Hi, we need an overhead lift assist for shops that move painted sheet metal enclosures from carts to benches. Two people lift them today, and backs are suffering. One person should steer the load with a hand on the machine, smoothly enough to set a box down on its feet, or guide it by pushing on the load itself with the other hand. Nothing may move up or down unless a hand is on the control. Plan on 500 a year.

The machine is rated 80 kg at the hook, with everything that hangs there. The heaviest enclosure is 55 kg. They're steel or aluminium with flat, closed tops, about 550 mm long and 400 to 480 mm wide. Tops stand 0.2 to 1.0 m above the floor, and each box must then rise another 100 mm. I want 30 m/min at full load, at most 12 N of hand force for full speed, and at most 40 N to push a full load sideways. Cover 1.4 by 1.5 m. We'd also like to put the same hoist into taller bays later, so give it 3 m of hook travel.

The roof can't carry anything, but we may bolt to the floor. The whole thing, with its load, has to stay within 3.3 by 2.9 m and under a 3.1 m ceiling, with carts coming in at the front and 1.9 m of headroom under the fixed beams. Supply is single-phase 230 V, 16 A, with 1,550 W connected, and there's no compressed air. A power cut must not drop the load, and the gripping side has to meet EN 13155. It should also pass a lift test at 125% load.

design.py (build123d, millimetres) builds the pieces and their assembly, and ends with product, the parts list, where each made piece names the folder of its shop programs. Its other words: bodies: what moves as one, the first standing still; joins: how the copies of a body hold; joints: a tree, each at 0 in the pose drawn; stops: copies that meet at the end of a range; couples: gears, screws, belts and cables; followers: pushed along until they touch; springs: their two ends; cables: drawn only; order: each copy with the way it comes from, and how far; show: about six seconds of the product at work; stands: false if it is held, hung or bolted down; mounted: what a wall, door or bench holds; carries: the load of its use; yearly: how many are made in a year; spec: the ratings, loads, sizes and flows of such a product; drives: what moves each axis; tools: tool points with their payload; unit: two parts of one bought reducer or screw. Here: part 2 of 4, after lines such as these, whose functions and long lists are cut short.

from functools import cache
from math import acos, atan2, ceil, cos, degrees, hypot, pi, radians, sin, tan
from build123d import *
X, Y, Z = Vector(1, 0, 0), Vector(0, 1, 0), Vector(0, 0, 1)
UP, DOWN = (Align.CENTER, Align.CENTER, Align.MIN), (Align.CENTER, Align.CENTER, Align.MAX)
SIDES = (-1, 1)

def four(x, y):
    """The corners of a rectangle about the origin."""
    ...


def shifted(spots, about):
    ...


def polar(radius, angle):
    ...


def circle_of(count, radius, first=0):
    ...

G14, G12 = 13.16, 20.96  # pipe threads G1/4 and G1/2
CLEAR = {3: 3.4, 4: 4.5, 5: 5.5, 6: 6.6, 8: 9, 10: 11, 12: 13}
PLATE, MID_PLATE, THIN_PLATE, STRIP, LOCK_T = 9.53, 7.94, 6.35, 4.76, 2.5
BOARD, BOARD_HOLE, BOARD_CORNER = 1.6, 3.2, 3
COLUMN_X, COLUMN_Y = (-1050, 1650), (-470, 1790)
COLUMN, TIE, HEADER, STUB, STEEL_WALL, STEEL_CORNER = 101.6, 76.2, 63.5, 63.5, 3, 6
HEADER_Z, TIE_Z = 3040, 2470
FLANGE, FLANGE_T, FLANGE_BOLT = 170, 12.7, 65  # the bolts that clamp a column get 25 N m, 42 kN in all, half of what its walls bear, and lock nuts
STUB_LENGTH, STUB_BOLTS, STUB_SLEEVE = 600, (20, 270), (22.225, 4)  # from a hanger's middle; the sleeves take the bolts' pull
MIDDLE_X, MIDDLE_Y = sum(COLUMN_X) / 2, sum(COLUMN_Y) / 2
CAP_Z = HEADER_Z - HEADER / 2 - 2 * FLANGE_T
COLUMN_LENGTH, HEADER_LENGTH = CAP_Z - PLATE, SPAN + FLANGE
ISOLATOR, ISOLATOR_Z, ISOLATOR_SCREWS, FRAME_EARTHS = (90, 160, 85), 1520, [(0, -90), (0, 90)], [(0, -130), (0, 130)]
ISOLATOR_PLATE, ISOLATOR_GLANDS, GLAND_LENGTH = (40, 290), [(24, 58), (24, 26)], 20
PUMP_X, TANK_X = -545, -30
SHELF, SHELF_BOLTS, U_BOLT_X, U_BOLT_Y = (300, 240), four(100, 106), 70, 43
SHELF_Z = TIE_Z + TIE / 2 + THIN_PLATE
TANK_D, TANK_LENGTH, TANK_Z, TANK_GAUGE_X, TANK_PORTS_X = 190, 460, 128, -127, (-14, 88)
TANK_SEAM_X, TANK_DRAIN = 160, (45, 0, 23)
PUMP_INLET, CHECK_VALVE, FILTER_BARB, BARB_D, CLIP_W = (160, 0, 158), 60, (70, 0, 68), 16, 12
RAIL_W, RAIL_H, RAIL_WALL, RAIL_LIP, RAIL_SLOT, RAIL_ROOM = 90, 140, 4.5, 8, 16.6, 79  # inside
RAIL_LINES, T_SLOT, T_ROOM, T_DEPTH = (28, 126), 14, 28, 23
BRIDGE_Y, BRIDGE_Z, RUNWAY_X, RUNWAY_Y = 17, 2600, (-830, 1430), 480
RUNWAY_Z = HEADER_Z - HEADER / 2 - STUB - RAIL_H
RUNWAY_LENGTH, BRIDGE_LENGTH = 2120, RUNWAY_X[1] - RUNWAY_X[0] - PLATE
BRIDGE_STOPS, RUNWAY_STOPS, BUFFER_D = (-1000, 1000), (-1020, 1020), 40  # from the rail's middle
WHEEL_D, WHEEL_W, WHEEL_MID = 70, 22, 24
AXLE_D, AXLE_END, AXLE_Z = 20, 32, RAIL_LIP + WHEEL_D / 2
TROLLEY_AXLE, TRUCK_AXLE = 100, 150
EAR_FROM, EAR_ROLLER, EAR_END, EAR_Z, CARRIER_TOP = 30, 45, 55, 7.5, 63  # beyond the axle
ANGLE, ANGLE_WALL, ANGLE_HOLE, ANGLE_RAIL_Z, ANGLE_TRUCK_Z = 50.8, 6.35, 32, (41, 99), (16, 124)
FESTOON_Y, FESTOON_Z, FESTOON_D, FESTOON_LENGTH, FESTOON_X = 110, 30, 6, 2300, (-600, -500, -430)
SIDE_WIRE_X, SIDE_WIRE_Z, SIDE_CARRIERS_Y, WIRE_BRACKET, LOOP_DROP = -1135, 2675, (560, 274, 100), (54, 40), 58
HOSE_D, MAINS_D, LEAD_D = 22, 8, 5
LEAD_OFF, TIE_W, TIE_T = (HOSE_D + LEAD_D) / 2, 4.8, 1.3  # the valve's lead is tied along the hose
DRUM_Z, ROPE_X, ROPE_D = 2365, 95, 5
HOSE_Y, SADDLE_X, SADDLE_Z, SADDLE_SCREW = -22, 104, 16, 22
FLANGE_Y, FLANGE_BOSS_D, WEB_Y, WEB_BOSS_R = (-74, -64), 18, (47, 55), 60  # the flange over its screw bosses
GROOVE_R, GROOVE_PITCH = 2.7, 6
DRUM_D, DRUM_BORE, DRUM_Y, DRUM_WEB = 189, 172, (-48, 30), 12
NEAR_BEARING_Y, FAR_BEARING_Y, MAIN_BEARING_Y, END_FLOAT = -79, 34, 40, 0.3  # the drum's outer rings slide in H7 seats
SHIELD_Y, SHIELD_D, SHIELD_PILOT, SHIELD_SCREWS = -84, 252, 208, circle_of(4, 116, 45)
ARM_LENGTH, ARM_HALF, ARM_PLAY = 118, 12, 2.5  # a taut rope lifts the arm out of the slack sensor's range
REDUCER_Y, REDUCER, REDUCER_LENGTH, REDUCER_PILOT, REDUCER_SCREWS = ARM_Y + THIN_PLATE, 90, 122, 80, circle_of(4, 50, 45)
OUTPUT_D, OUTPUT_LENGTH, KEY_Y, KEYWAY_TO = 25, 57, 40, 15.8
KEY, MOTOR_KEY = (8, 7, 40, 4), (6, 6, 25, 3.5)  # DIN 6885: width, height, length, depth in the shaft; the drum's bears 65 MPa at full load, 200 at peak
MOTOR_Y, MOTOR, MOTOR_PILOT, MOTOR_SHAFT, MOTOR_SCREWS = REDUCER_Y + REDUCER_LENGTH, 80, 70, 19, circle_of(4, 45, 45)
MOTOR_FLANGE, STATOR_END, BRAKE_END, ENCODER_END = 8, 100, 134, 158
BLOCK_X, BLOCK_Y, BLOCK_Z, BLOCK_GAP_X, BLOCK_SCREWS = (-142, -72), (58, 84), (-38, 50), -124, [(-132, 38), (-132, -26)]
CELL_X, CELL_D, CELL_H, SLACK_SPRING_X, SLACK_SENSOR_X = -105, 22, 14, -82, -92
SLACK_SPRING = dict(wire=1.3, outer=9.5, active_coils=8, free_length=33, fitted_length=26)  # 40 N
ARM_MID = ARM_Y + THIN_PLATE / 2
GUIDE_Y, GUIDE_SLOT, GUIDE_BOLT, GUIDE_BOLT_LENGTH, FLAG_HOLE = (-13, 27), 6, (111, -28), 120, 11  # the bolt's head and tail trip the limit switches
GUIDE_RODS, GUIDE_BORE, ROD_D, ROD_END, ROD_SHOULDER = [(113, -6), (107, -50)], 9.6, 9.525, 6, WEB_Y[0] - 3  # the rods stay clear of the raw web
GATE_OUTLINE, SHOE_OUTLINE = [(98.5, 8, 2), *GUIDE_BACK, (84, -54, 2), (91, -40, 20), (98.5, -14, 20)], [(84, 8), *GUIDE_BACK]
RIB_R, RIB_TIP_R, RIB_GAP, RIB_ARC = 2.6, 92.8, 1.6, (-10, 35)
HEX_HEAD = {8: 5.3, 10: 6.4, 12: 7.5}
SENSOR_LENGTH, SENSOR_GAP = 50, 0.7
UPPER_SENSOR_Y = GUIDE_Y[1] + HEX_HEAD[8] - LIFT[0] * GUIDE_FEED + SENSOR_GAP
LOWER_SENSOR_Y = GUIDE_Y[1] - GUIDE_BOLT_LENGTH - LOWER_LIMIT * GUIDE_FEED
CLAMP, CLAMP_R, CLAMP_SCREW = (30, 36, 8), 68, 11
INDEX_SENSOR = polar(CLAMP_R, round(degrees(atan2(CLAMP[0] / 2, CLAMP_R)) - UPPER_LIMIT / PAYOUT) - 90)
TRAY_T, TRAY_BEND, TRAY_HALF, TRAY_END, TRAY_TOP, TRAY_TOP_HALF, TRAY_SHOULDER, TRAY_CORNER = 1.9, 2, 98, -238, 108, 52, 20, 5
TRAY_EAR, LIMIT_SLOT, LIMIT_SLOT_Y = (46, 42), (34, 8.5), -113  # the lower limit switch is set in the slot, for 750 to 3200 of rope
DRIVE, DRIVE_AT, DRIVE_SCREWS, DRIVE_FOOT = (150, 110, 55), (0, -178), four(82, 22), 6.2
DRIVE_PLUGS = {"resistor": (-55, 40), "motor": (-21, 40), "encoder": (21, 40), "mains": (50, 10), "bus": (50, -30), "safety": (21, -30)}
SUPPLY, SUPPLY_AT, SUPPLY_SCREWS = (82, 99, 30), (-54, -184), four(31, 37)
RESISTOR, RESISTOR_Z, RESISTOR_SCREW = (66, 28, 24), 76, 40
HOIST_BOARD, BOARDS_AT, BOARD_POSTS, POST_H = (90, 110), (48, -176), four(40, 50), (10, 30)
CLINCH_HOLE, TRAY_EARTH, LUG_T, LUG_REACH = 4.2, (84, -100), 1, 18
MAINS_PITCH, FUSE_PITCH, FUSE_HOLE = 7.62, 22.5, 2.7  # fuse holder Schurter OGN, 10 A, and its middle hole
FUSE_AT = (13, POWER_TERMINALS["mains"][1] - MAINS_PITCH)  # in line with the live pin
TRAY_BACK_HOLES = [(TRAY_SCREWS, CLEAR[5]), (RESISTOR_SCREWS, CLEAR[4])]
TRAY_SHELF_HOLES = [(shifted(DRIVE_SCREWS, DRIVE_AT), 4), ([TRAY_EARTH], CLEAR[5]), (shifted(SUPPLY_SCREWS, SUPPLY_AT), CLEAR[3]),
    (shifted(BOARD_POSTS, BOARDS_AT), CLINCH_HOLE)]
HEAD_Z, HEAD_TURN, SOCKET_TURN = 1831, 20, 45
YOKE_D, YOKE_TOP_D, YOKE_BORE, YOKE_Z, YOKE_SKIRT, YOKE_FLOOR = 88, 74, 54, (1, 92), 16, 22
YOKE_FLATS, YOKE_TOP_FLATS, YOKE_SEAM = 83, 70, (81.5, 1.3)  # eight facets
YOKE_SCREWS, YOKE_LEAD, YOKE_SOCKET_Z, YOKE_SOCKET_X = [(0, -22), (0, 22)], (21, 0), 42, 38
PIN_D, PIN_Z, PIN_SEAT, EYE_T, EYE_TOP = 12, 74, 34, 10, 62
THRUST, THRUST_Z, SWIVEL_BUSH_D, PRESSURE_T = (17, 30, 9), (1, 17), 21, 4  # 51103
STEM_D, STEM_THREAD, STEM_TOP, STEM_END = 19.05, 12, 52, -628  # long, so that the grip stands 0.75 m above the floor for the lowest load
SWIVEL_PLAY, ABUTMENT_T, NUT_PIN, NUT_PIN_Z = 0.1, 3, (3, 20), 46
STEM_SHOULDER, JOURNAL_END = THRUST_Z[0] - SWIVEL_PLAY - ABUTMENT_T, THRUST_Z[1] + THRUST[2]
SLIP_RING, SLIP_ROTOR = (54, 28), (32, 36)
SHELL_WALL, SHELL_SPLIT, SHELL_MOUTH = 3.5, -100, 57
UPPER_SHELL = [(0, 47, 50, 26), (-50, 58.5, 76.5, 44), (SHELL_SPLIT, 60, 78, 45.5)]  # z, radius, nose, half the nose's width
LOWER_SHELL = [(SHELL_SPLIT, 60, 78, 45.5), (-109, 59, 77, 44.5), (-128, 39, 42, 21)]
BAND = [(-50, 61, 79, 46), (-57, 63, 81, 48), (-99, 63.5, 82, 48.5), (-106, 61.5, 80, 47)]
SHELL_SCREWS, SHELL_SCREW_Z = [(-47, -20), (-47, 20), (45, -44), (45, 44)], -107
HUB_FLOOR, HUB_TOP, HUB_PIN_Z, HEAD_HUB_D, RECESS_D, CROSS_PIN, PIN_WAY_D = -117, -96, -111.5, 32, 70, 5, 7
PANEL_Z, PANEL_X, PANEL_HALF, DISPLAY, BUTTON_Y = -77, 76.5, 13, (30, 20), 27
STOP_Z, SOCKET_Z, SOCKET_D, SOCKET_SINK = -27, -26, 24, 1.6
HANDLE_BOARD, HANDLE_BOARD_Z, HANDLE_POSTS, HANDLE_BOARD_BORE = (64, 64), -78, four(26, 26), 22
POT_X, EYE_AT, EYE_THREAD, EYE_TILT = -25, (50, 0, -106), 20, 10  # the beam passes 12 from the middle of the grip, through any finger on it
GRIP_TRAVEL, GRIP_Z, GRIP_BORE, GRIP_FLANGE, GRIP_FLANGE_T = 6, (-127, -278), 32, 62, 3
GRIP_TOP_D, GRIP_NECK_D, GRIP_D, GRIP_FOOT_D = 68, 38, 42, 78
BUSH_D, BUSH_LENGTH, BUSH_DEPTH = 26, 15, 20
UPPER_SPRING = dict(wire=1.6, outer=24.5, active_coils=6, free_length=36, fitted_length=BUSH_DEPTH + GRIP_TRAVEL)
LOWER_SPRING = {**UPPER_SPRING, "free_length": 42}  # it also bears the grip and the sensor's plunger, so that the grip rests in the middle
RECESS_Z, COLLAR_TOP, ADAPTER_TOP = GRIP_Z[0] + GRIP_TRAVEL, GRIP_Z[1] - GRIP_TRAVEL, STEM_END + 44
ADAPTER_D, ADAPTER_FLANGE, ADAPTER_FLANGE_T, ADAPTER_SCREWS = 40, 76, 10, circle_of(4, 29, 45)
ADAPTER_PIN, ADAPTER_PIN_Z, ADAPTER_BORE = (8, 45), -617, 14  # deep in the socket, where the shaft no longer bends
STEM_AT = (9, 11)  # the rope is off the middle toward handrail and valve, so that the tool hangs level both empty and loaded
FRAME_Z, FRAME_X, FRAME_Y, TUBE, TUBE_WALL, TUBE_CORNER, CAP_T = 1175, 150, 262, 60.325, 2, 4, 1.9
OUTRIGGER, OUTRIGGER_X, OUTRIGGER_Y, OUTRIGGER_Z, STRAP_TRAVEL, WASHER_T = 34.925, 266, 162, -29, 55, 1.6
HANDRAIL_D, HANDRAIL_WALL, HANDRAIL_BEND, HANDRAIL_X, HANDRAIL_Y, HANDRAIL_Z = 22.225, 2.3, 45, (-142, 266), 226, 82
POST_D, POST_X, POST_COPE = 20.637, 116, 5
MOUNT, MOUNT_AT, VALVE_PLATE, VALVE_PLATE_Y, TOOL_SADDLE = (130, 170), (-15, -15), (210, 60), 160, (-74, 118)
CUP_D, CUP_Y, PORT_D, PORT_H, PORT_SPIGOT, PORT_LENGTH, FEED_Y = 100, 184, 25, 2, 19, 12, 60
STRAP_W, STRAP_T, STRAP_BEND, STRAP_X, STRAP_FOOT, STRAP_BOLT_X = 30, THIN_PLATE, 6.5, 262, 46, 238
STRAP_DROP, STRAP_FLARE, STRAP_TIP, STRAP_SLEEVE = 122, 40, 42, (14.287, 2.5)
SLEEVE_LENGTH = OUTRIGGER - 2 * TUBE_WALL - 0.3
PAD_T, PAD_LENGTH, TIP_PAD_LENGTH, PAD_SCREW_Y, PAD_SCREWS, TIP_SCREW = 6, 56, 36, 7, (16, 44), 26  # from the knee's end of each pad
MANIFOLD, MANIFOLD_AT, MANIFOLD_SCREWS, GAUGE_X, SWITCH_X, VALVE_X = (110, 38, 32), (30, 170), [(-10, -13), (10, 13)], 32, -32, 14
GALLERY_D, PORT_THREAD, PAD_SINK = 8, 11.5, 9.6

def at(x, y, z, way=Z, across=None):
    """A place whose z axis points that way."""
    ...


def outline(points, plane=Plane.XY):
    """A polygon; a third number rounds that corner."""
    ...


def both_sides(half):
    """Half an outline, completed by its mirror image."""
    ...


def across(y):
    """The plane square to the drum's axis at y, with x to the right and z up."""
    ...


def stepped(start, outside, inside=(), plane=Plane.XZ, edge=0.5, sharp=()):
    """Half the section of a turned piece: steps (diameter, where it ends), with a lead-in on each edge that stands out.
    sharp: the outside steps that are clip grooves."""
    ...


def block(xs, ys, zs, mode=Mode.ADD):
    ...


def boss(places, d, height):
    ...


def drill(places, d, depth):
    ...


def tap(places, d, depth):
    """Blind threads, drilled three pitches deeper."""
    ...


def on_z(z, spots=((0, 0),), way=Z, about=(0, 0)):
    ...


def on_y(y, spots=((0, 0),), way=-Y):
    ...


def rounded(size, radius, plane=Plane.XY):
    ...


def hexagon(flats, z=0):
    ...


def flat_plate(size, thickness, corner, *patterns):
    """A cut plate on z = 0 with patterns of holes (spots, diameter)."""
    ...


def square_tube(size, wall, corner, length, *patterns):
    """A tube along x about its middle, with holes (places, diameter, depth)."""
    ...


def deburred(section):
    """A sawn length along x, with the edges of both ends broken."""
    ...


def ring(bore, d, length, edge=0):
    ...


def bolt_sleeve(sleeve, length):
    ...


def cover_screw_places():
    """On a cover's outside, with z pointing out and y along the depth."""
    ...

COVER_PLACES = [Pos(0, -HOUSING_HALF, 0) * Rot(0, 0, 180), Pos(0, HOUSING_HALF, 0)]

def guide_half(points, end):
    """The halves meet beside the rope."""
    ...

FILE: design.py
def shoe_blank():
    with BuildPart() as blank:
        add(guide_half(SHOE_OUTLINE, GUIDE_Y[1]))
        drill(on_y(0), 2 * RIB_TIP_R, GUIDE_Y[1])
    return blank.part


def make_guide_follower():
    """A shoe with four ribs, 50 long, in the empty grooves: the 265 N of a rope that tows the crane at 19 degrees press them with 2 MPa."""
    first, last = RIB_ARC
    with BuildPart() as valley:
        with BuildLine():
            Helix(GROOVE_PITCH, GROOVE_PITCH * (last - first) / 360, ROPE_X)
        with BuildSketch(Plane.XZ), Locations((ROPE_X, 0)):
            Rectangle(RIB_R - 0.1, GROOVE_PITCH - 1, align=(Align.MAX, Align.CENTER))
            with GridLocations(1, GROOVE_PITCH, 1, 2):
                Circle(RIB_R, mode=Mode.SUBTRACT)
            Rectangle(RIB_R - 0.1, RIB_GAP, align=(Align.MAX, Align.CENTER))
        sweep(is_frenet=True)
    with BuildPart() as shoe:
        add(shoe_blank())
        for y in range(GROOVE_PITCH // 2, GUIDE_Y[1] + 1, GROOVE_PITCH):
            add(at(0, y + GROOVE_PITCH * first / 360, 0, Y) * Rot(0, 0, first) * valley.part, mode=Mode.SUBTRACT)
    return shoe.part


def make_guide_rod():
    """Held in the end shield between its shoulder and a DIN 6799 clip; its far end slides in the housing's web."""
    end = ROD_END - 0.1
    with BuildPart() as rod:
        revolve(stepped(SHIELD_Y - 3, [(end, SHIELD_Y - 0.85), (4, SHIELD_Y - 0.1), (end, FLANGE_Y[0]), (ROD_D, ROD_SHOULDER), (end, WEB_Y[1])],
                        plane=Plane.XY, sharp=(1,)), Axis.Y)
    return rod.part


# ---------------------------------------------------------------- electronics

def tray_ear():
    with BuildSketch() as ear:
        with Locations((TRAY_HALF, LIMIT_SLOT_Y)):
            RectangleRounded(*TRAY_EAR, TRAY_CORNER)
        with Locations((GUIDE_BOLT[0], LIMIT_SLOT_Y)):
            SlotOverall(*LIMIT_SLOT, rotation=90, mode=Mode.SUBTRACT)
    return ear.sketch


def make_tray():
    back, front = SHIELD_Y, SHIELD_Y - TRAY_T
    side = [(back, TRAY_TOP), (back, -TRAY_T, TRAY_BEND + TRAY_T), (TRAY_END, -TRAY_T), (TRAY_END, 0), (front, 0, TRAY_BEND), (front, TRAY_TOP)]
    with BuildPart() as tray:
        extrude(outline(side, Plane.YZ), TRAY_HALF, both=True)
        for i in SIDES:
            extrude(outline([(i * TRAY_HALF, TRAY_SHOULDER), (i * TRAY_HALF, TRAY_TOP), (i * TRAY_TOP_HALF, TRAY_TOP)], across(back)), TRAY_T,
                mode=Mode.SUBTRACT)
        fillet(tray.edges().filter_by(Axis.Z).group_by(Axis.Y)[0], TRAY_CORNER)
        extrude(tray_ear(), -TRAY_T)
        for spots, d in TRAY_BACK_HOLES:
            drill(on_y(front, spots), d, TRAY_T)
        for spots, d in TRAY_SHELF_HOLES:
            drill(on_z(0, spots), d, TRAY_T)
    return tray.part


def make_power_board():
    return flat_plate(HOIST_BOARD, BOARD, BOARD_CORNER, (BOARD_POSTS, BOARD_HOLE), ([FUSE_AT], FUSE_HOLE))


def make_control_board():
    return flat_plate(HOIST_BOARD, BOARD, BOARD_CORNER, (BOARD_POSTS, BOARD_HOLE))


def make_handle_board():
    return flat_plate(HANDLE_BOARD, BOARD, BOARD_CORNER, (HANDLE_POSTS, BOARD_HOLE), ([(0, 0)], HANDLE_BOARD_BORE))


# ---------------------------------------------------------------- swivel and handle

def yoke_blank():
    bottom, top = YOKE_Z
    seat, bush = THRUST[1] / 2 + 0.5, SWIVEL_BUSH_D / 2
    with BuildPart() as yoke:
        revolve(outline([(YOKE_D / 2 - 1, bottom), (YOKE_D / 2, bottom + 1), (YOKE_D / 2, YOKE_SKIRT - YOKE_SEAM[1]), (YOKE_SEAM[0] / 2, YOKE_SKIRT - YOKE_SEAM[1]),
                         (YOKE_SEAM[0] / 2, YOKE_SKIRT), (YOKE_D / 2, YOKE_SKIRT), (YOKE_TOP_D / 2, top - 2), (YOKE_TOP_D / 2 - 2.5, top),
                         (YOKE_BORE / 2 + 1, top), (YOKE_BORE / 2, top - 1), (YOKE_BORE / 2, YOKE_FLOOR), (seat + 0.5, YOKE_FLOOR), (seat, YOKE_FLOOR - 0.5),
                         (seat, THRUST_Z[1]), (bush + 0.5, THRUST_Z[1]), (bush, THRUST_Z[1] - 0.5), (bush, bottom + THRUST[2]), (seat, bottom + THRUST[2]),
                         (seat, bottom + 0.5), (seat + 0.5, bottom)], Plane.XZ), Axis.Z)
    return yoke.part


def octagon(flats, z):
    with BuildSketch(Plane.XY.offset(z)) as sketch:
        RegularPolygon(flats / 2, 8, major_radius=False, rotation=22.5)
    return sketch.sketch


def make_swivel_yoke():
    with BuildPart() as yoke:
        loft([octagon(YOKE_FLATS, YOKE_Z[0]), octagon(YOKE_FLATS, YOKE_SKIRT), octagon(YOKE_TOP_FLATS, YOKE_Z[1])], ruled=True)
        add(yoke_blank(), mode=Mode.INTERSECT)
        drill([at(0, j * PIN_SEAT, PIN_Z, j * Y) for j in SIDES], 24, -10)  # seats for the pin's head and clip
        drill([at(0, PIN_SEAT, PIN_Z, Y)], PIN_D, 2 * PIN_SEAT)
        drill([at(YOKE_SOCKET_X, 0, YOKE_SOCKET_Z, X)], 24, -10)
        drill([at(YOKE_SOCKET_X, 0, YOKE_SOCKET_Z, X)], 16, 16)
        drill(on_z(YOKE_FLOOR, YOKE_SCREWS), CLEAR[4], YOKE_FLOOR)
        drill(on_z(YOKE_FLOOR, [YOKE_LEAD]), 7, YOKE_FLOOR)
    return yoke.part


def make_rope_pin():
    with BuildPart() as pin:  # DIN 471 groove
        revolve(stepped(-PIN_SEAT - 4, [(18, -PIN_SEAT), (PIN_D - 0.05, PIN_SEAT + 0.1), (11.5, PIN_SEAT + 1.2), (PIN_D - 0.05, PIN_SEAT + 4)],
            sharp=(2,)), Axis.Z)
    return pin.part


def make_eye_spacer():
    return ring(PIN_D + 0.2, 17, 20, 0.4)


def make_swivel_bush():
    return ring(THRUST[0] + 0.1, SWIVEL_BUSH_D + 0.04, THRUST_Z[1] - THRUST_Z[0] - THRUST[2], 0.3)  # the bore closes to a running fit when it is pressed in


def make_pressure_plate():
    return ring(STEM_THREAD + 0.1, THRUST[1], PRESSURE_T, 0.3)


def shaft_blank():
    with BuildPart() as blank:
        revolve(stepped(STEM_END, [(STEM_D, STEM_SHOULDER), (THRUST[0], JOURNAL_END), (STEM_THREAD, STEM_TOP)]), Axis.Z)
    return blank.part


def make_main_shaft():
    """The M12 nut, at 30 N m, clamps the pressure plate on the journal's end, so that the bearings keep their play; a pin above it keeps it on."""
    with BuildPart() as shaft:
        add(shaft_blank())
        drill(on_y(-STEM_D / 2, [(0, HUB_PIN_Z)]), CROSS_PIN, STEM_D)
        drill(on_y(-STEM_D / 2, [(0, ADAPTER_PIN_Z)]), ADAPTER_PIN[0], STEM_D)
        drill([NUT_PIN_PLACE], *NUT_PIN)
    return shaft.part


def head_plan(z, radius, nose, half, wall=0):
    """The head seen from above: round behind, with a flat nose for the display."""
    radius, nose, half = radius - wall, nose - wall, half - 0.8 * wall
    tangent = polar(radius, degrees(atan2(half, nose) + acos(radius / hypot(nose, half))))
    with BuildSketch(Plane.XY.offset(z)) as plan:
        with BuildLine():
            Polyline((tangent[0], -tangent[1]), (nose, -half), (nose, half), tangent)
            ThreePointArc(tangent, (-radius, 0), (tangent[0], -tangent[1]))
        make_face()
        fillet(plan.vertices().group_by(Axis.X)[-1], 12 - wall)
    return plan.sketch


def head_body(rows, wall=0):
    with BuildPart() as body:
        loft([head_plan(*row, wall) for row in rows], ruled=True)
    return body.part


def on_cone(z, column, way, sink=0):
    """A place on the upper shell's slope, square to it; column 1 is its round side and 2 its nose."""
    top, low = UPPER_SHELL[:2]
    slope = (low[column] - top[column]) / (top[0] - low[0])
    normal = (way + Z * slope).normalized()
    return at(*(way * (top[column] - z * slope) + Z * z - normal * sink), normal, Z.cross(way))


STOP_PLACE, SOCKET_PLACE = on_cone(STOP_Z, 2, X), on_cone(SOCKET_Z, 1, -Y, SOCKET_SINK)
PIN_WAYS = [at(0, j * LOWER_SHELL[0][1], HUB_PIN_Z, j * Y) for j in SIDES]  # the hub's pin is driven in and out through these
NUT_PIN_PLACE = Rot(0, 0, SOCKET_TURN - HEAD_TURN) * at(NUT_PIN[1] / 2, 0, NUT_PIN_Z, X)  # driven through the hole of the yoke's socket
EYE_PLACE = Pos(*EYE_AT) * Rot(0, EYE_TILT, 0)
BUTTON_PLACES = [at(PANEL_X, j * BUTTON_Y, PANEL_Z, X) for j in SIDES]


def upper_shell_room():
    with BuildPart() as room:
        add(head_body(UPPER_SHELL, SHELL_WALL))
        split(bisect_by=Plane.XY.offset(-SHELL_WALL), keep=Keep.BOTTOM)
        for x, y in SHELL_SCREWS:  # bosses that run into the wall
            with BuildSketch(Plane((x, y, SHELL_SPLIT), (x, y, 0), Z)):
                SlotCenterPoint((8, 0), (16, 0), 9.5)
            extrude(amount=-SHELL_SPLIT, taper=-1, mode=Mode.SUBTRACT)
        for place in (STOP_PLACE, SOCKET_PLACE):  # pads for the threads
            extrude(outline(both_sides([(11, -12), (13, 30)]), Plane(place)), -5.5, mode=Mode.SUBTRACT)
        with Locations((0, 0, -SHELL_WALL)):
            Cone(SHELL_MOUTH / 2 + 0.2, SHELL_MOUTH / 2, SHELL_WALL, align=UP)
    return room.part


def make_upper_shell():
    with BuildPart() as shell:
        add(head_body(UPPER_SHELL))
        add(upper_shell_room(), mode=Mode.SUBTRACT)
        panel = Plane(at(PANEL_X, 0, PANEL_Z, X))
        block((PANEL_X, PANEL_X + 5), (-50, 50), (PANEL_Z - PANEL_HALF, PANEL_Z + PANEL_HALF), Mode.SUBTRACT)
        extrude(rounded(DISPLAY, 2.5, panel), -6, mode=Mode.SUBTRACT)
        drill(BUTTON_PLACES, 12, 6)
        drill([SOCKET_PLACE], SOCKET_D + 1, -5)
        drill([STOP_PLACE, SOCKET_PLACE], 16, 8)
        tap(on_z(SHELL_SPLIT, SHELL_SCREWS, -Z), 4, 11)
    return shell.part


def lower_shell_casting():
    with BuildPart() as shell:
        add(head_body(LOWER_SHELL))
        with BuildPart(mode=Mode.SUBTRACT):
            add(head_body([LOWER_SHELL[0], (-107, *LOWER_SHELL[1][1:]), (HUB_FLOOR, 48, 58, 32)], SHELL_WALL))
            with Locations(*on_z(SHELL_SPLIT, SHELL_SCREWS)):
                Cone(8, 7, 20, align=DOWN, mode=Mode.SUBTRACT)
            with Locations(EYE_PLACE):
                Cone(11, 6.5, EYE_THREAD, align=DOWN, mode=Mode.SUBTRACT)
        with Locations((0, 0, HUB_FLOOR)):
            Cone(HEAD_HUB_D / 2, HEAD_HUB_D / 2 - 1, HUB_TOP - HUB_FLOOR, align=UP)
        with Locations(*on_z(HUB_FLOOR, HANDLE_POSTS)):
            Cone(4.7, 3.4, HANDLE_BOARD_Z - HUB_FLOOR, align=UP)
        with Locations((0, 0, RECESS_Z)):  # the grip's flange slides in here
            Cone(RECESS_D / 2 + 0.4, RECESS_D / 2, 10, align=DOWN, mode=Mode.SUBTRACT)
    return shell.part


def make_lower_shell():
    with BuildPart() as shell:
        add(lower_shell_casting())
        drill(on_z(HUB_TOP), STEM_D + 0.03, HUB_TOP - RECESS_Z)
        drill(on_y(-HEAD_HUB_D / 2, [(0, HUB_PIN_Z)]), CROSS_PIN, HEAD_HUB_D)
        drill(PIN_WAYS, PIN_WAY_D, 22)
        drill(on_z(SHELL_SPLIT, SHELL_SCREWS), CLEAR[4], 10)
        drill(on_z(SHELL_SCREW_Z, SHELL_SCREWS), 8, 20)
        drill([at(POT_X, 0, HUB_FLOOR), EYE_PLACE], 8, EYE_THREAD + 4)
        tap(on_z(HANDLE_BOARD_Z, HANDLE_POSTS), 3, 8)
    return shell.part


def band_window():
    with BuildPart() as window:
        panel = Plane(at(PANEL_X - 2, 0, PANEL_Z, X))
        extrude(rounded((DISPLAY[0] + 5, DISPLAY[1] + 5), 3, panel), 12)
        boss([place * Pos(0, 0, -2) for place in BUTTON_PLACES], 15, 12)
    return window.part


def band_room():
    return head_body([UPPER_SHELL[1], [low + 0.2 * (low - high) for high, low in zip(*UPPER_SHELL[1:])]])


def make_bumper_band():
    with BuildPart() as band:
        add(head_body(BAND))
        add(band_room(), mode=Mode.SUBTRACT)
        add(band_window(), mode=Mode.SUBTRACT)
    return band.part


def make_grip_sleeve():
    top, bottom = GRIP_Z
    seat = BUSH_DEPTH + BUSH_LENGTH
    with BuildPart() as sleeve:
        revolve(stepped(bottom, [(GRIP_BORE, top - GRIP_FLANGE_T), (GRIP_FLANGE, top)], [(BUSH_D, bottom + seat), (22, top - seat), (BUSH_D, top)]), Axis.Z)
    return sleeve.part


def make_grip_bush():
    return ring(STEM_D + 0.1, BUSH_D + 0.05, BUSH_LENGTH, 0.3)


def make_grip():
    top, bottom = GRIP_Z[0] - GRIP_FLANGE_T, GRIP_Z[1]
    bore, neck, head, foot = GRIP_BORE / 2, GRIP_NECK_D / 2, GRIP_TOP_D / 2, GRIP_FOOT_D / 2
    with BuildPart() as grip:
        with BuildSketch(Plane.XZ) as section:
            with BuildLine():
                Polyline((neck, bottom + 13), (foot, bottom + 9), (foot, bottom), (bore, bottom), (bore, top), (head, top), (head, top - 11), (neck, top - 15))
                ThreePointArc((neck, top - 15), (GRIP_D / 2, (top + bottom) / 2), (neck, bottom + 13))
            make_face()
            fillet(section.vertices().filter_by(lambda v: abs(v.X - neck) < 0.01), 8)
            fillet(section.vertices().filter_by(lambda v: v.X > head - 0.01), 2.5)
        revolve(axis=Axis.Z)
    return grip.part


def make_tool_adapter():
    bottom = FRAME_Z + MID_PLATE - HEAD_Z
    with BuildPart() as adapter:  # the plain end of the main shaft fits its socket, which takes the tilting moment
        revolve(stepped(bottom, [(ADAPTER_FLANGE, bottom + ADAPTER_FLANGE_T), (ADAPTER_D, ADAPTER_TOP)],
            [(ADAPTER_BORE, STEM_END), (STEM_D + 0.04, ADAPTER_TOP)]), Axis.Z)
        drill(on_z(bottom + ADAPTER_FLANGE_T, ADAPTER_SCREWS), 8, ADAPTER_FLANGE_T)
        drill(on_y(-ADAPTER_D / 2, [(0, ADAPTER_PIN_Z)]), ADAPTER_PIN[0], ADAPTER_D)
    return adapter.part


# ---------------------------------------------------------------- suction frame

def frame_tube(length, *patterns):
    return deburred(square_tube(TUBE, TUBE_WALL, TUBE_CORNER, length, *patterns))


def make_long_bar():
    """Sealed by the end bars, it leads the vacuum from its feed to two cups."""
    ports = [at(FEED_Y, 0, TUBE / 2), *on_z(-TUBE / 2, [(j * CUP_Y, 0) for j in SIDES], -Z)]
    return frame_tube(2 * (FRAME_Y - TUBE), (ports, PORT_SPIGOT, TUBE_WALL))


def make_end_bar():
    return frame_tube(2 * (FRAME_X - CAP_T), (on_z(-TUBE / 2, way=-Z), 4, TUBE_WALL))


def make_cross_bar():
    return frame_tube(2 * (FRAME_X - TUBE), (on_z(-TUBE / 2, way=-Z), 4, TUBE_WALL))


def make_bar_cap():
    return flat_plate((TUBE - 1, TUBE - 1), CAP_T, TUBE_CORNER)


OUTRIGGER_MID = (FRAME_X + OUTRIGGER_X) / 2


def strap_slot():
    with BuildSketch() as slot, Locations((STRAP_BOLT_X - STRAP_TRAVEL / 2 - OUTRIGGER_MID, 0)):
        SlotCenterToCenter(STRAP_TRAVEL, CLEAR[8])
    return slot.sketch


def make_outrigger():
    """The strap is set along the slots to the load's width."""
    with BuildPart() as outrigger:
        add(square_tube(OUTRIGGER, TUBE_WALL, TUBE_CORNER, OUTRIGGER_X - FRAME_X))
        extrude(strap_slot(), OUTRIGGER / 2, both=True, mode=Mode.SUBTRACT)
    return outrigger.part


def make_outrigger_sleeve():
    return bolt_sleeve(STRAP_SLEEVE, SLEEVE_LENGTH)  # it slides in the tube with the strap's screw


def make_outrigger_cap():
    return flat_plate((OUTRIGGER - 1, OUTRIGGER - 1), CAP_T, TUBE_CORNER)


def make_handrail():
    back, front = HANDRAIL_X
    with BuildPart() as handrail:
        with BuildLine():
            FilletPolyline((back, -HANDRAIL_Y), (front, -HANDRAIL_Y), (front, HANDRAIL_Y), (back, HANDRAIL_Y), radius=HANDRAIL_BEND)
        with BuildSketch(Plane(at(back, -HANDRAIL_Y, 0, X))):
            Circle(HANDRAIL_D / 2)
            Circle(HANDRAIL_D / 2 - HANDRAIL_WALL, mode=Mode.SUBTRACT)
        sweep()
    return handrail.part


def make_handrail_cap():
    return ring(3, HANDRAIL_D - 1, CAP_T)


def make_handrail_post():
    with BuildPart() as post:
        add(ring(POST_D - 2 * TUBE_WALL, POST_D, HANDRAIL_Z - HANDRAIL_D / 2 + POST_COPE))
        drill([at(POST_D, 0, HANDRAIL_Z, X)], HANDRAIL_D, 2 * POST_D)
    return post.part


def make_mounting_plate():
    screws = circle_of(4, hypot(*ADAPTER_SCREWS[0]), 45 + HEAD_TURN)
    return flat_plate(MOUNT, MID_PLATE, 8, (shifted(screws, (STEM_AT[0] - MOUNT_AT[0], STEM_AT[1] - MOUNT_AT[1])), CLEAR[8]))


def make_valve_plate():
    return flat_plate(VALVE_PLATE, THIN_PLATE, 5, (shifted(MANIFOLD_SCREWS, (MANIFOLD_AT[0], MANIFOLD_AT[1] - VALVE_PLATE_Y)), 5),
        (shifted([TOOL_SADDLE], (0, SADDLE_SCREW - VALVE_PLATE_Y)), 6))


def make_port():
    with BuildPart() as port:  # G1/4
        revolve(stepped(PORT_H - PORT_LENGTH, [(PORT_SPIGOT - 0.2, 0), (PORT_D, PORT_H)], edge=0.3), Axis.Z)
        drill(on_z(PORT_H), G14, PORT_LENGTH)
    return port.part


# A strap's origin is the corner of its top and outer faces. The pads lie on its inner face, from the knee up and down.
KNEE = Vector(-STRAP_T, 0, -STRAP_DROP)
KNEE_RUN = (STRAP_BEND + STRAP_T) * tan(radians(STRAP_FLARE / 2))
FLARE = Vector(sin(radians(STRAP_FLARE)), 0, -cos(radians(STRAP_FLARE)))
PAD_PLACE, TIP_PLACE = at(*(KNEE + Z * KNEE_RUN), -X, Z), at(*(KNEE + FLARE * KNEE_RUN), Y.cross(FLARE), FLARE)
PAD_HOLES, TIP_HOLES = [(x, j * PAD_SCREW_Y) for x in PAD_SCREWS for j in SIDES], [(TIP_SCREW, j * PAD_SCREW_Y) for j in SIDES]
PAD_SCREW_PLACES = [pad * Pos(x, y, 0) for pad, spots in ((PAD_PLACE, PAD_HOLES), (TIP_PLACE, TIP_HOLES)) for x, y in spots]


def make_strap():
    tip = KNEE + FLARE * STRAP_TIP
    outer_tip = tip - Y.cross(FLARE) * STRAP_T
    side = [(-STRAP_FOOT, 0), (0, 0, STRAP_BEND + STRAP_T), (0, KNEE.Z + STRAP_T * tan(radians(STRAP_FLARE / 2)), STRAP_BEND), (outer_tip.X, outer_tip.Z),
            (tip.X, tip.Z), (KNEE.X, KNEE.Z, STRAP_BEND + STRAP_T), (-STRAP_T, -STRAP_T, STRAP_BEND), (-STRAP_FOOT, -STRAP_T)]
    with BuildPart() as strap:
        extrude(outline(side, Plane.XZ), STRAP_W / 2, both=True)
        drill([at(STRAP_BOLT_X - STRAP_X, 0, 0)], CLEAR[8], STRAP_T)
        drill(PAD_SCREW_PLACES, 4, STRAP_T)
    return strap.part


def pad(length, spots):
    """It runs on over the bend to a mitre, so that the two pads' faces meet without a ledge."""
    mitre = KNEE_RUN + PAD_T * tan(radians(STRAP_FLARE / 2))
    with BuildPart() as piece:
        extrude(outline([(-KNEE_RUN, 0), (length, 0), (length, PAD_T), (-mitre, PAD_T)], Plane.XZ), STRAP_W / 2, both=True)
        with Locations(*on_z(PAD_T, spots)):
            CounterSinkHole(CLEAR[4] / 2, PAD_SINK / 2, counter_sink_angle=90)
    return piece.part


def make_strap_pad():
    return pad(PAD_LENGTH, PAD_HOLES)


def make_tip_pad():
    return pad(TIP_PAD_LENGTH, TIP_HOLES)


def make_manifold():
    length, width, height = MANIFOLD
    with BuildPart() as manifold:  # all ports G1/4
        Box(*MANIFOLD, align=UP)
        ends = [at(i * length / 2, 0, height / 2, i * X) for i in SIDES]
        tops, side = on_z(height, [(GAUGE_X, 0), (SWITCH_X, 0)]), on_y(-width / 2, [(VALVE_X, height / 2)])
        drill(ends[:1], GALLERY_D, length)
        tap(ends + tops + side, G14, PORT_THREAD)
        drill(on_z(height, MANIFOLD_SCREWS), CLEAR[5], height)
    return manifold.part


# ---------------------------------------------------------------- bought parts

FLATS = {4: 7, 5: 8, 6: 10, 8: 13, 10: 16, 12: 18, 16: 24}
SOCKET = {3: 2, 4: 3, 5: 4, 6: 5, 8: 6, 10: 8, 12: 10}


def cap_screw(d, length):
    """ISO 4762."""
    with BuildPart() as screw:
        revolve(stepped(-length, [(d, 0), ({3: 5.5, 4: 7, 5: 8.5, 6: 10, 8: 13, 10: 16, 12: 18}[d], d)], edge=min(0.1 * d, 0.6)), Axis.Z)
        extrude(hexagon(max(SOCKET[d], 2.5), d), -0.55 * d, mode=Mode.SUBTRACT)
    return screw.part


def button_screw(d, length):
    """ISO 7380."""
    head, height, key = {3: (5.7, 1.65, 2), 4: (7.6, 2.2, 2.5), 5: (9.5, 2.75, 3), 6: (10.5, 3.3, 4)}[d]
    with BuildPart() as screw:
        revolve(outline([(0, -length), (d / 2, -length), (d / 2, 0), (head / 2, 0), (head / 2, height, 0.85 * height), (0, height)], Plane.XZ), Axis.Z)
        extrude(hexagon(key, height), -0.6 * height, mode=Mode.SUBTRACT)
    return screw.part


def sunk_screw(d, length):
    """ISO 10642."""
    with BuildPart() as screw:
        revolve(outline([(0, -length), (d / 2, -length), (d / 2, -0.62 * d), (1.12 * d, 0), (0, 0)], Plane.XZ), Axis.Z)
        extrude(hexagon(2.5), -0.44 * d, mode=Mode.SUBTRACT)
    return screw.part


def set_screw(d, length):
    """ISO 4026."""
    with BuildPart() as screw:
        Cylinder(d / 2, length, align=DOWN)
        extrude(hexagon(d / 2), -0.4 * d, mode=Mode.SUBTRACT)
    return screw.part


def hex_bolt(d, length):
    """ISO 4017."""
    with BuildPart() as bolt:
        extrude(hexagon(FLATS[d]), HEX_HEAD[d])
        Cylinder(d / 2, length, align=DOWN)
    return bolt.part


def nut(d, height=None):
    """ISO 7040 with its nylon collar, or a plain nut of that height."""
    body = height or {4: 3.8, 5: 4.7, 6: 5.2, 8: 6.8, 10: 8.4, 12: 10.8, 16: 14.8}[d]
    with BuildPart() as piece:
        extrude(hexagon(FLATS[d]), body)
        if not height:
            with Locations((0, 0, body)):
                Cone(0.47 * FLATS[d], 0.4 * FLATS[d], 0.3 * d, align=UP)
        drill(on_z(0), d, -2 * d)
    return piece.part


def rod(d, length):
    with BuildPart() as piece:
        Cylinder(d / 2, length, align=UP)
    return piece.part


def circlip(inside, outside, thickness):
    """DIN 471 or 472, or a plain snap ring, as it sits in its groove."""
    with BuildPart() as clip:
        add(ring(inside, outside, thickness))
        block((0, outside), (-0.06 * inside, 0.06 * inside), (0, thickness), Mode.SUBTRACT)
    return clip.part


def make_adapter_pin():
    """ISO 2341 B."""
    d, length = ADAPTER_PIN
    with BuildPart() as pin:
        add(barrel(-length, [(d - 0.04, 0), (14, 3)]))
        drill([SPLIT_PIN_PLACE], 2, d)
    return pin.part


SPLIT_PIN_PLACE = at(0, -ADAPTER_PIN[0] / 2, 3.5 - ADAPTER_PIN[1], -Y)


def make_split_pin():
    """ISO 1234, with its legs bent apart."""
    with BuildPart() as pin:
        boss(on_z(0.8), 1.8, -ADAPTER_PIN[0] - 1.4)
        add(at(0, -0.7, 1.85, Y) * ring(1.7, 3.5, 1.4))
        block((-7, 7), (-0.95, 0.95), (-ADAPTER_PIN[0] - 1, -ADAPTER_PIN[0] - 0.1))
    return pin.part


def make_cable_tie():
    """Drawn tight round the hose, on z, and the lead beside it, on x."""
    with BuildPart() as tie:
        for wall, mode in ((TIE_T - 0.3, Mode.ADD), (-0.3, Mode.SUBTRACT)):
            hose, lead, angle = HOSE_D / 2 + wall, LEAD_D / 2 + wall, degrees(acos((HOSE_D - LEAD_D) / 2 / LEAD_OFF))
            with BuildSketch():
                with BuildLine():
                    wide, narrow = CenterArc((0, 0), hose, angle, 360 - 2 * angle), CenterArc((LEAD_OFF, 0), lead, -angle, 2 * angle)
                    Line(wide @ 1, narrow @ 0)
                    Line(narrow @ 1, wide @ 0)
                make_face()
            extrude(amount=TIE_W / 2, both=True, mode=mode)
        with Locations(at(LEAD_OFF + LEAD_D / 2 + 0.3, 0, 0, X)):
            Box(8, 7.9, 5.6, align=UP)  # the ratchet head
    return tie.part


def ball_track(bearing, play=0):
    bore, d, width = bearing
    land, balls = (bore + share * (d - bore) + 2 * play for share in (0.28, 0.46))
    return [(land, 0.3 * width - play), (balls, 0.7 * width + play), (land, width)]


def inner_ring(bearing):
    bore, _, width = bearing
    with BuildPart() as piece:
        revolve(stepped(0, ball_track(bearing), [(bore, width)], edge=0), Axis.Z)
    return piece.part


def outer_ring(bearing):
    bore, d, width = bearing
    with BuildPart() as piece:
        add(ring(bore, d, width, 0.3))
        revolve(stepped(0, ball_track(bearing, 0.03), edge=0), Axis.Z, mode=Mode.SUBTRACT)
    return piece.part


def thrust_washer(on_shaft):
    """The halves of a thrust ball bearing; the housing washer carries the cage."""
    bore, d, height = THRUST
    with BuildPart() as washer:
        revolve(stepped(height - 2.8, [(d - 0.2, height)], [(bore, height)], edge=0.2) if on_shaft else stepped(0, [(d, 2.8), (d - 2, height - 2.8)],
            [(bore + 1, height - 2.8)], edge=0.2), Axis.Z)
    return washer.part


def coil_spring(spring):
    return ring(spring["outer"] - 2 * spring["wire"], spring["outer"], spring["fitted_length"])


def make_slack_spring():
    return coil_spring(SLACK_SPRING)


def make_upper_grip_spring():
    return coil_spring(UPPER_SPRING)


def make_lower_grip_spring():
    return coil_spring(LOWER_SPRING)


def barrel(start, outside, inside=(), flats=None):
    """A round unit in steps, with a hexagon (across flats, from, to)."""
    with BuildPart() as unit:
        revolve(stepped(start, outside, edge=0.3), Axis.Z)
        if flats:
            extrude(hexagon(flats[0], flats[1]), flats[2] - flats[1])
        if inside:
            revolve(stepped(start, inside, edge=0), Axis.Z, mode=Mode.SUBTRACT)
    return unit.part

def make_earth_lug():
    with BuildPart() as lug:
        add(ring(5.3, 10, LUG_T))
        block((4, LUG_REACH), (-2, 2), (0, LUG_T))
        boss([at(LUG_REACH, 0, 2.8, -X)], 5, 9)
    return lug.part


def make_slot_nut():
    return flat_plate((40, T_ROOM - 2), 12, 2, ([(0, 0)], 12))


def make_u_bolt():
    top = TIE / 2 + THIN_PLATE + 14
    with BuildPart() as bolt:
        with BuildLine(Plane.YZ):
            FilletPolyline((-U_BOLT_Y, top), (-U_BOLT_Y, -TIE / 2 - 4), (U_BOLT_Y, -TIE / 2 - 4), (U_BOLT_Y, top), radius=10)
        with BuildSketch(Plane((0, -U_BOLT_Y, top))):
            Circle(4)
        sweep()
    return bolt.part


def make_festoon_carrier():
    with BuildPart() as glider:
        extrude(outline(both_sides([(6, -46, 5), (14, -6, 24), (12, 14, 10)]), Plane.XZ), 8, both=True)
        drill([at(20, 0, 0, X)], FESTOON_D + 0.1, 40)
        drill(on_y(-8, [(0, -38)]), 6, 16)
    return glider.part


def make_hose_clip():
    return ring(BARB_D, HOSE_D + 2, CLIP_W, 0.5)


def make_hose_saddle():
    with BuildPart() as saddle:
        boss([at(-7.5, 0, SADDLE_Z, X)], 2 * SADDLE_Z - 1, 15)
        block((-7.5, 7.5), (0, SADDLE_SCREW + 7), (0, 2))
        drill([at(7.5, 0, SADDLE_Z, X)], HOSE_D, 15)
        drill([at(0, SADDLE_SCREW, 2)], CLEAR[6], 2)
    return saddle.part


def make_isolator():
    width, height, depth = ISOLATOR
    with BuildPart() as box:
        extrude(rounded(ISOLATOR, 8), depth)
        with BuildSketch(Plane.XY.offset(depth - 22)):  # the lid's seam and screws
            Rectangle(width, height)
            RectangleRounded(width - 2, height - 2, 7, mode=Mode.SUBTRACT)
        extrude(amount=1.2, mode=Mode.SUBTRACT)
        drill(on_z(depth, four(width / 2 - 9, height / 2 - 9)), 9, 4)
        boss(on_z(depth - 4, four(width / 2 - 9, height / 2 - 9)), 7, 3)
        extrude(rounded((30, height + 40), 6), 5)
        boss(on_z(depth), 50, 6)
        extrude(rounded((12, 48), 4), depth + 24)
        boss([place for j in SIDES for place in on_y(j * height / 2, ISOLATOR_GLANDS, j * Y)], 20, GLAND_LENGTH)
        drill(on_z(5, ISOLATOR_SCREWS), CLEAR[5], 5)
    return box.part


def make_pump():
    """Oil-sealed rotary vane pump, 20 m3/h: motor and pump behind, the finned oil box in front."""
    with BuildPart() as pump:
        for x in {x for x, _ in SHELF_BOLTS}:
            block((x - 15, x + 15), (-118, 118), (0, 6))
            block((x - 15, x + 15), (-80, 80), (6, 40))
        boss([at(-235, 35, 92, X)], 128, 385)
        extrude(rounded((76, 120), 10, Plane(at(-140, -52, 84, X))), 270)
        extrude(rounded((70, 60), 12, Plane(at(-135, -51, 162, X))), 265)
        with Locations((20, -91, 78)), GridLocations(18, 1, 11, 1):
            Box(6, 8, 84)
        sight_glass, exhaust, end_cover = at(-105, -88, 70, -Y), at(128, -51, 162, X), at(150, 35, 92, X)
        extrude(rounded((56, 52), 8, Plane(exhaust)), 5)
        boss([sight_glass, exhaust], 42, 10)
        drill([place * Pos(0, 0, 10) for place in (sight_glass, exhaust)], 32, 4)
        boss([exhaust], 20, 10)
        extrude(rounded((62, 88), 8, Plane(at(130, -56, 80, X))), 5)  # the oil box's lid
        heads = [exhaust * place for place in on_z(5, four(21, 19))] + [end_cover * place for place in on_z(0, circle_of(6, 53))]
        for place, flats in (*((head, 10) for head in heads), (at(-120, -89, 40, -Y), 17)):  # screw heads and the drain plug
            extrude(place * hexagon(flats), 6)
        boss([at(-250, 35, 92, X)], 108, 18)
        boss([at(*PUMP_INLET)], 40, -100)
        drill([at(*PUMP_INLET)], G12, 16)
        drill(on_z(6, SHELF_BOLTS), CLEAR[8], 6)
    return pump.part


def make_inlet_filter():
    with BuildPart() as unit:
        add(barrel(0, [(28, 22), (86, 80), (94, 92)], [(G12, 16)]))
        boss([at(*FILTER_BARB, -X)], BARB_D, 40)
        boss(on_z(22), 90, 4)  # the can's rolled rim
        with Locations((0, 0, 74)), PolarLocations(47, 3, 60):
            Box(10, 12, 40)  # the lid's clips
    return unit.part


def make_tank():
    half, radius = TANK_LENGTH / 2, TANK_D / 2
    with BuildPart() as tank:
        for wall, mode in ((0, Mode.ADD), (2.5, Mode.SUBTRACT)):
            shell = both_sides([(half - wall, 0), (half - 14 - wall, radius - wall, 52 - wall)])
            revolve(outline(shell, Plane((0, 0, TANK_Z), X, -Y)), Axis((0, 0, TANK_Z), X), mode=mode)
            if not wall:
                for x in {x for x, _ in SHELF_BOLTS}:
                    extrude(outline(both_sides([(78, 80), (78, 0), (118, 0), (118, 6), (84, 6), (84, 90)]), Plane.YZ.offset(x)), 18, both=True)
                boss(on_z(TANK_Z, [(TANK_GAUGE_X, 0)]), 30, radius + 24)
                boss(on_z(TANK_Z, [(x, 0) for x in TANK_PORTS_X]), BARB_D, radius + 30)
                boss([at(*TANK_DRAIN)], 24, 14)
                for i in SIDES:  # each dished end has its weld bead and a plugged socket
                    boss([at(i * TANK_SEAM_X, 0, TANK_Z, i * X)], TANK_D + 3, 6)
                    boss([at(i * (half - 6), 0, TANK_Z, i * X)], 44, 12)
                    extrude(at(i * half, 0, TANK_Z, i * X) * hexagon(24), 15)
        drill(on_z(TANK_Z, [(x, 0) for x in (TANK_GAUGE_X, *TANK_PORTS_X)]), 13, -TANK_D)
        drill([at(TANK_GAUGE_X, 0, TANK_Z + radius + 24)], G12, 20)
        drill([at(*TANK_DRAIN, -Z)], G14, 15)
        drill(on_z(6, SHELF_BOLTS), CLEAR[8], 6)
    return tank.part


def make_drain_cock():
    with BuildPart() as cock:
        add(barrel(-9, [(G14, 15), (10, 19)], flats=(17, 0, 15)))
        boss(on_y(0, [(0, 8)]), 8, 16)
        extrude(rounded((44, 10), 4, Plane(at(-14, -14, 8, -Y))), 4)  # its lever, shut
    return cock.part


TOOL_GAUGE, TANK_GAUGE = (62, 40.5, G14, 11), (100, 62, G12, 16)  # case, height of its middle, thread and its length


def gauge_case(gauge):
    d, middle, thread, length = gauge
    with BuildPart() as case:
        add(at(0, 0, middle, -Y) * barrel(-9.5, [(d - 2, 12), (d, 18)]))
        add(barrel(-length, [(thread, middle - d / 2 + 4)], [(3, 2)], (thread + 1, 0, middle - d / 2)))
        drill([at(0, -18, middle, -Y)], d - 5, 5)
    return case.part


def gauge_dial(gauge):
    d, middle = gauge[:2]
    with BuildPart() as dial:
        with BuildSketch(Plane((0, -13, middle), X, -Y)):
            Circle(d / 2 - 2.5)
            with PolarLocations(0.37 * d, 11, -45, 270, endpoint=True):
                Rectangle(0.07 * d, 0.015 * d, mode=Mode.SUBTRACT)
            with Locations(Rot(0, 0, 40) * Pos(0.1 * d, 0)):
                Rectangle(0.4 * d, 0.03 * d, mode=Mode.SUBTRACT)  # the pointer
        extrude(amount=1)
    return dial.part


def make_reducer_case():
    """Along z from its output face."""
    with BuildPart() as case:
        boss(on_z(0), REDUCER, REDUCER_LENGTH)
        extrude(rounded((REDUCER, REDUCER), 12), 18)
        extrude(rounded((REDUCER, REDUCER), 12, Plane.XY.offset(REDUCER_LENGTH)), -30)
        boss(on_z(0), REDUCER_PILOT - 0.04, -10)
        revolve(stepped(-10, [(35, 24), (72, 70), (47, 80), (36, REDUCER_LENGTH - 4), (MOTOR_PILOT, REDUCER_LENGTH)], edge=0), Axis.Z, mode=Mode.SUBTRACT)
        drill(on_z(0, REDUCER_SCREWS, -Z), 6, 15)
        drill(on_z(REDUCER_LENGTH, MOTOR_SCREWS), 5, 15)
    return case.part


def parallel_key(width, height, length, seat):
    """On the surface of its shaft."""
    with BuildPart() as key:
        with BuildSketch(Plane.XY.offset(-seat)):
            SlotOverall(length, width)
        extrude(amount=height)
    return key.part


KEY_PLACE, MOTOR_KEY_PLACE = at(0, -OUTPUT_D / 2, KEY_Y - REDUCER_Y, -Y, Z), at(0, -MOTOR_SHAFT / 2, -21, -Y, Z)


def make_reducer_output():
    with BuildPart() as shaft:
        revolve(stepped(-OUTPUT_LENGTH, [(OUTPUT_D - 0.02, -12), (34.9, 24.1), (70, 69.9)]), Axis.Z)
        add(KEY_PLACE * parallel_key(*KEY), mode=Mode.SUBTRACT)
    return shaft.part


def make_reducer_input():
    with BuildPart() as sun:
        revolve(stepped(70.1, [(46, 79.9), (35.9, REDUCER_LENGTH - 6)]), Axis.Z)
        drill(on_z(REDUCER_LENGTH), MOTOR_SHAFT + 0.02, 36)
        block((-MOTOR_KEY[0] / 2, MOTOR_KEY[0] / 2), (-MOTOR_SHAFT / 2 - 2.8, 0), (REDUCER_LENGTH - 36, REDUCER_LENGTH), Mode.SUBTRACT)
    return sun.part


def make_motor_stator():
    """Along z from its flange, with the power plug on top."""
    with BuildPart() as case:
        extrude(rounded((MOTOR, MOTOR), 6), MOTOR_FLANGE)
        with BuildSketch():
            RectangleRounded(MOTOR, MOTOR, 6)
            with Locations(*four(MOTOR / 2, MOTOR / 2)):
                RectangleRounded(28, 28, 6, mode=Mode.SUBTRACT)
        extrude(amount=STATOR_END)
        boss(on_z(0), MOTOR_PILOT - 0.04, -3)
        block((-26, -4), (-MOTOR / 2 - 16, -MOTOR / 2), (STATOR_END - 30, STATOR_END - 4))
        revolve(stepped(-3, [(20, 16), (46, STATOR_END - 12), (15, STATOR_END)], edge=0), Axis.Z, mode=Mode.SUBTRACT)
        drill(on_z(MOTOR_FLANGE, MOTOR_SCREWS), CLEAR[5], MOTOR_FLANGE)
    return case.part


def make_motor_rotor():
    with BuildPart() as rotor:
        add(barrel(-35, [(MOTOR_SHAFT, -3), (19.9, 16.1), (45, STATOR_END - 12.1), (14.9, BRAKE_END), (7.9, BRAKE_END + 14)]))
        add(MOTOR_KEY_PLACE * parallel_key(*MOTOR_KEY), mode=Mode.SUBTRACT)
    return rotor.part


def make_motor_brake():
    return barrel(STATOR_END, [(MOTOR - 4, BRAKE_END)], [(15, BRAKE_END)])


def make_motor_encoder():
    with BuildPart() as encoder:
        add(barrel(BRAKE_END, [(MOTOR - 10, ENCODER_END)], [(16, BRAKE_END + 1), (8, BRAKE_END + 15)]))
        block((4, 24), (-MOTOR / 2 - 16, -20), (BRAKE_END + 3, ENCODER_END - 3))
    return encoder.part


def make_servo_drive():
    width, depth, height = DRIVE
    with BuildPart() as drive:
        block((-width / 2, width / 2), (-depth / 2, depth / 2), (4, height - 14))
        with Locations((0, 0, height - 7)), GridLocations(10, 1, 15, 1):
            Box(2, depth, 14)  # heat sink
        for i in SIDES:
            block((i * (width / 2 - 4), i * (width / 2 + 14)), (-27, 27), (0, DRIVE_FOOT))
        with Locations(*on_z(height - 14, DRIVE_PLUGS.values())):
            Box(24, 14, 20, align=UP)
        drill(on_z(DRIVE_FOOT, DRIVE_SCREWS), CLEAR[4], DRIVE_FOOT)
    return drive.part


def make_supply():
    width, length, height = SUPPLY
    with BuildPart() as supply:
        Box(*SUPPLY, align=DOWN)
        block((-width / 2, width / 2), (length / 2 - 17, length / 2), (-height, -14), Mode.SUBTRACT)
        with Locations((0, length / 2 - 8, -17)), GridLocations(9.5, 1, 5, 1):
            Box(8, 10, 6)  # terminals
        drill(on_z(0, SUPPLY_SCREWS), 3, 3)
    return supply.part


def make_resistor():
    with BuildPart() as resistor:
        Box(*RESISTOR, align=UP)
        Box(2 * RESISTOR_SCREW + 12, RESISTOR[1], 3, align=UP)
        drill(on_z(3, [(i * RESISTOR_SCREW, 0) for i in SIDES]), CLEAR[4], 3)
    return resistor.part


def make_board_spacer():
    with BuildPart() as spacer:
        add(barrel(-6, [(3, 1)], flats=(5.5, 0, POST_H[1])))
        drill(on_z(POST_H[1]), 3, 8)
    return spacer.part


def make_rope_eye():
    with BuildPart() as eye:
        boss(on_y(EYE_T / 2), 28, EYE_T)
        boss(on_z(8), EYE_T - 0.5, EYE_TOP - 8)
        drill(on_y(-EYE_T / 2), PIN_D + 0.1, EYE_T)
    return eye.part


def make_display():
    with BuildPart() as display:
        extrude(rounded((DISPLAY[0] + 4, DISPLAY[1] + 4), 3), 1.5)
        extrude(rounded((DISPLAY[0] - 0.3, DISPLAY[1] - 0.3), 2.5), -10)
    return display.part


def make_slip_stator():
    with BuildPart() as stator:
        add(barrel(-SLIP_RING[1], [(SLIP_RING[0], 0)], [(SLIP_ROTOR[0] + 0.1, 0)]))
        drill(on_z(0, YOKE_SCREWS), 4, 11)
    return stator.part


def make_slip_rotor():
    with BuildPart() as rotor:
        add(barrel(-SLIP_ROTOR[1], [(SLIP_ROTOR[0], -ABUTMENT_T - 1)], [(STEM_D + 0.04, 0)]))
        drill([at(-SLIP_ROTOR[0] / 2, 0, 4 - SLIP_ROTOR[1], -X)], 4, 10)
    return rotor.part


def make_stop_head():
    with BuildPart() as head:
        revolve(outline([(0, 2), (6, 2), (6, 6), (12, 6, 1), (12, 14, 5), (0, 14)], Plane.XZ), Axis.Z)
    return head.part


def make_cup():
    with BuildPart() as cup:
        revolve(outline([(6, -6), (11, -6), (11, -14), (36.5, -20.5), (CUP_D / 2, -30.75), (CUP_D / 2, -32), (33, -24), (6, -24)], Plane.XZ), Axis.Z)
    return cup.part


def make_valve():
    """Along z from the manifold's face; its inlet looks to -x."""
    with BuildPart() as valve:
        add(barrel(-10, [(G14, 8)], flats=(17, 0, 8)))
        block((-20, 20), (-15, 17), (8, 58))
        extrude(rounded((28, 34), 5, Plane(at(0, 17, 33, Y))), 30)  # the two coils
        drill(on_z(-10), 8, -47)
        drill([at(-20, 0, 33, -X)], 8, 20)
        drill([at(-20, 0, 33, -X)], G14, 12)
    return valve.part


# ---------------------------------------------------------------- where the pieces sit

UPRIGHT, LENGTHWISE, ON_AXIS = Rot(0, -90, 0), Rot(0, 0, 90), Rot(-90, 0, 0)
CORNERS = [(x, y) for y in COLUMN_Y for x in COLUMN_X]
CAPS = [Pos(x, y, CAP_Z) for x, y in CORNERS]
SPLICE = at(MIDDLE_X - FLANGE_T, COLUMN_Y[1], TIE_Z, X)
CLAMPS = [at(x, y, TIE_Z, -j * Y) for x in COLUMN_X for j, y in zip(SIDES, COLUMN_Y)]
POSTS = [Pos(x, y, PLATE + COLUMN_LENGTH / 2) * UPRIGHT for x, y in CORNERS]
ISOLATOR_PLACE = at(COLUMN_X[0], COLUMN_Y[1] - COLUMN / 2 - MID_PLATE, ISOLATOR_Z, -Y)
FLANGE_BOLTS = [Pos(x, y, 0) for x, y in four(FLANGE_BOLT, FLANGE_BOLT)]
HANGERS = [Pos(x, y - j * (STUB_LENGTH - HEADER) / 2, RUNWAY_Z + RAIL_H) * Rot(0, 0, -90 * j) for j, y in zip(SIDES, COLUMN_Y) for x in RUNWAY_X]
HANGER_BOLTS = [place * Pos(x, 0, 0) for place in HANGERS for x in STUB_BOLTS]
PUMP, TANK = SHELVES = [Pos(x, COLUMN_Y[1], SHELF_Z) for x in (PUMP_X, TANK_X)]
FILTER, TANK_PORT_Z = PUMP * Pos(*PUMP_INLET) * Pos(0, 0, CHECK_VALVE), TANK_Z + TANK_D / 2 + 30
TANK_GAUGE_PLACE = TANK * Pos(TANK_GAUGE_X, 0, TANK_Z + TANK_D / 2 + 24)
RUNWAYS = [Pos(x, RUNWAY_Y, RUNWAY_Z) * LENGTHWISE for x in RUNWAY_X]
BRIDGE = Pos(MIDDLE_X, BRIDGE_Y, BRIDGE_Z)
END_STOPS = [place * at(x, 0, AXLE_Z, Y) for place, stops in ((RUNWAYS[0], RUNWAY_STOPS), (RUNWAYS[1], RUNWAY_STOPS), (BRIDGE, BRIDGE_STOPS)) for x in stops]
RAIL_BOLTS = END_STOPS + [BRIDGE * at(i * (BRIDGE_LENGTH / 2 - ANGLE_HOLE), 0, z, Y) for i in SIDES for z in ANGLE_RAIL_Z]
ANGLES = [BRIDGE * Rot(0, 0, turn) * Pos(-BRIDGE_LENGTH / 2, 0, RAIL_H / 2) * Rot(roll, 0, 0) * Pos(0, RAIL_W / 2, -RAIL_H / 2) for turn in (0, 180)
    for roll in (0, 180)]
FESTOONS = [BRIDGE * Pos(0, FESTOON_Y, FESTOON_Z), Pos(SIDE_WIRE_X, MIDDLE_Y, SIDE_WIRE_Z) * LENGTHWISE]
GLIDERS = [FESTOONS[0] * Pos(x - MIDDLE_X, 0, 0) for x in FESTOON_X] + [FESTOONS[1] * Pos(y - MIDDLE_Y, 0, 0) for y in SIDE_CARRIERS_Y]
CARRIERS = [(Pos(x, BRIDGE_Y, RUNWAY_Z) * LENGTHWISE, TRUCK_AXLE) for x in RUNWAY_X] + [(Pos(0, BRIDGE_Y, BRIDGE_Z), TROLLEY_AXLE)]
ON_EDGE = at(0, PLATE / 2, 0, -Y)
AXLES = [place * at(i * axle, 0, AXLE_Z, Y) for place, axle in CARRIERS for i in SIDES]
WHEELS = [axle * Rot(turn, 0, 0) * Pos(0, 0, WHEEL_MID) for axle in AXLES for turn in (0, 180)]
ROLLERS = [place * at(i * (axle + EAR_ROLLER), 0, EAR_Z, -Z) for place, axle in CARRIERS[::2]
    for i in SIDES]  # the right truck floats, so the runways needn't be parallel
HOIST = Pos(0, 0, DRUM_Z)
GEARBOX, SERVO = HOIST * Pos(0, REDUCER_Y, 0) * ON_AXIS, HOIST * Pos(0, MOTOR_Y, 0) * ON_AXIS
ROPE_CLAMP = HOIST * at(0, DRUM_Y[0], -CLAMP_R, -Y)
SENSORS = [at(GUIDE_BOLT[0], LOWER_SENSOR_Y, GUIDE_BOLT[1] + 4 + SENSOR_GAP), *on_y(UPPER_SENSOR_Y, [GUIDE_BOLT], Y),
    at(SLACK_SENSOR_X, ARM_MID, -ARM_HALF - ARM_PLAY - 0.5, -Z), *on_y(DRUM_Y[0] - CLAMP[2] - END_FLOAT - SENSOR_GAP, [INDEX_SENSOR])]  # lower, upper, slack, index
SENSOR_NUTS = [at(GUIDE_BOLT[0], LOWER_SENSOR_Y, 0), *on_y(WEB_Y[1], [GUIDE_BOLT], Y), at(SLACK_SENSOR_X, ARM_MID, BLOCK_Z[0], -Z),
    *on_y(SHIELD_Y, [INDEX_SENSOR]), at(GUIDE_BOLT[0], LOWER_SENSOR_Y, -TRAY_T, -Z)]
COVER_SCREW_PLACES = [cover * place for cover in COVER_PLACES for place in cover_screw_places()]
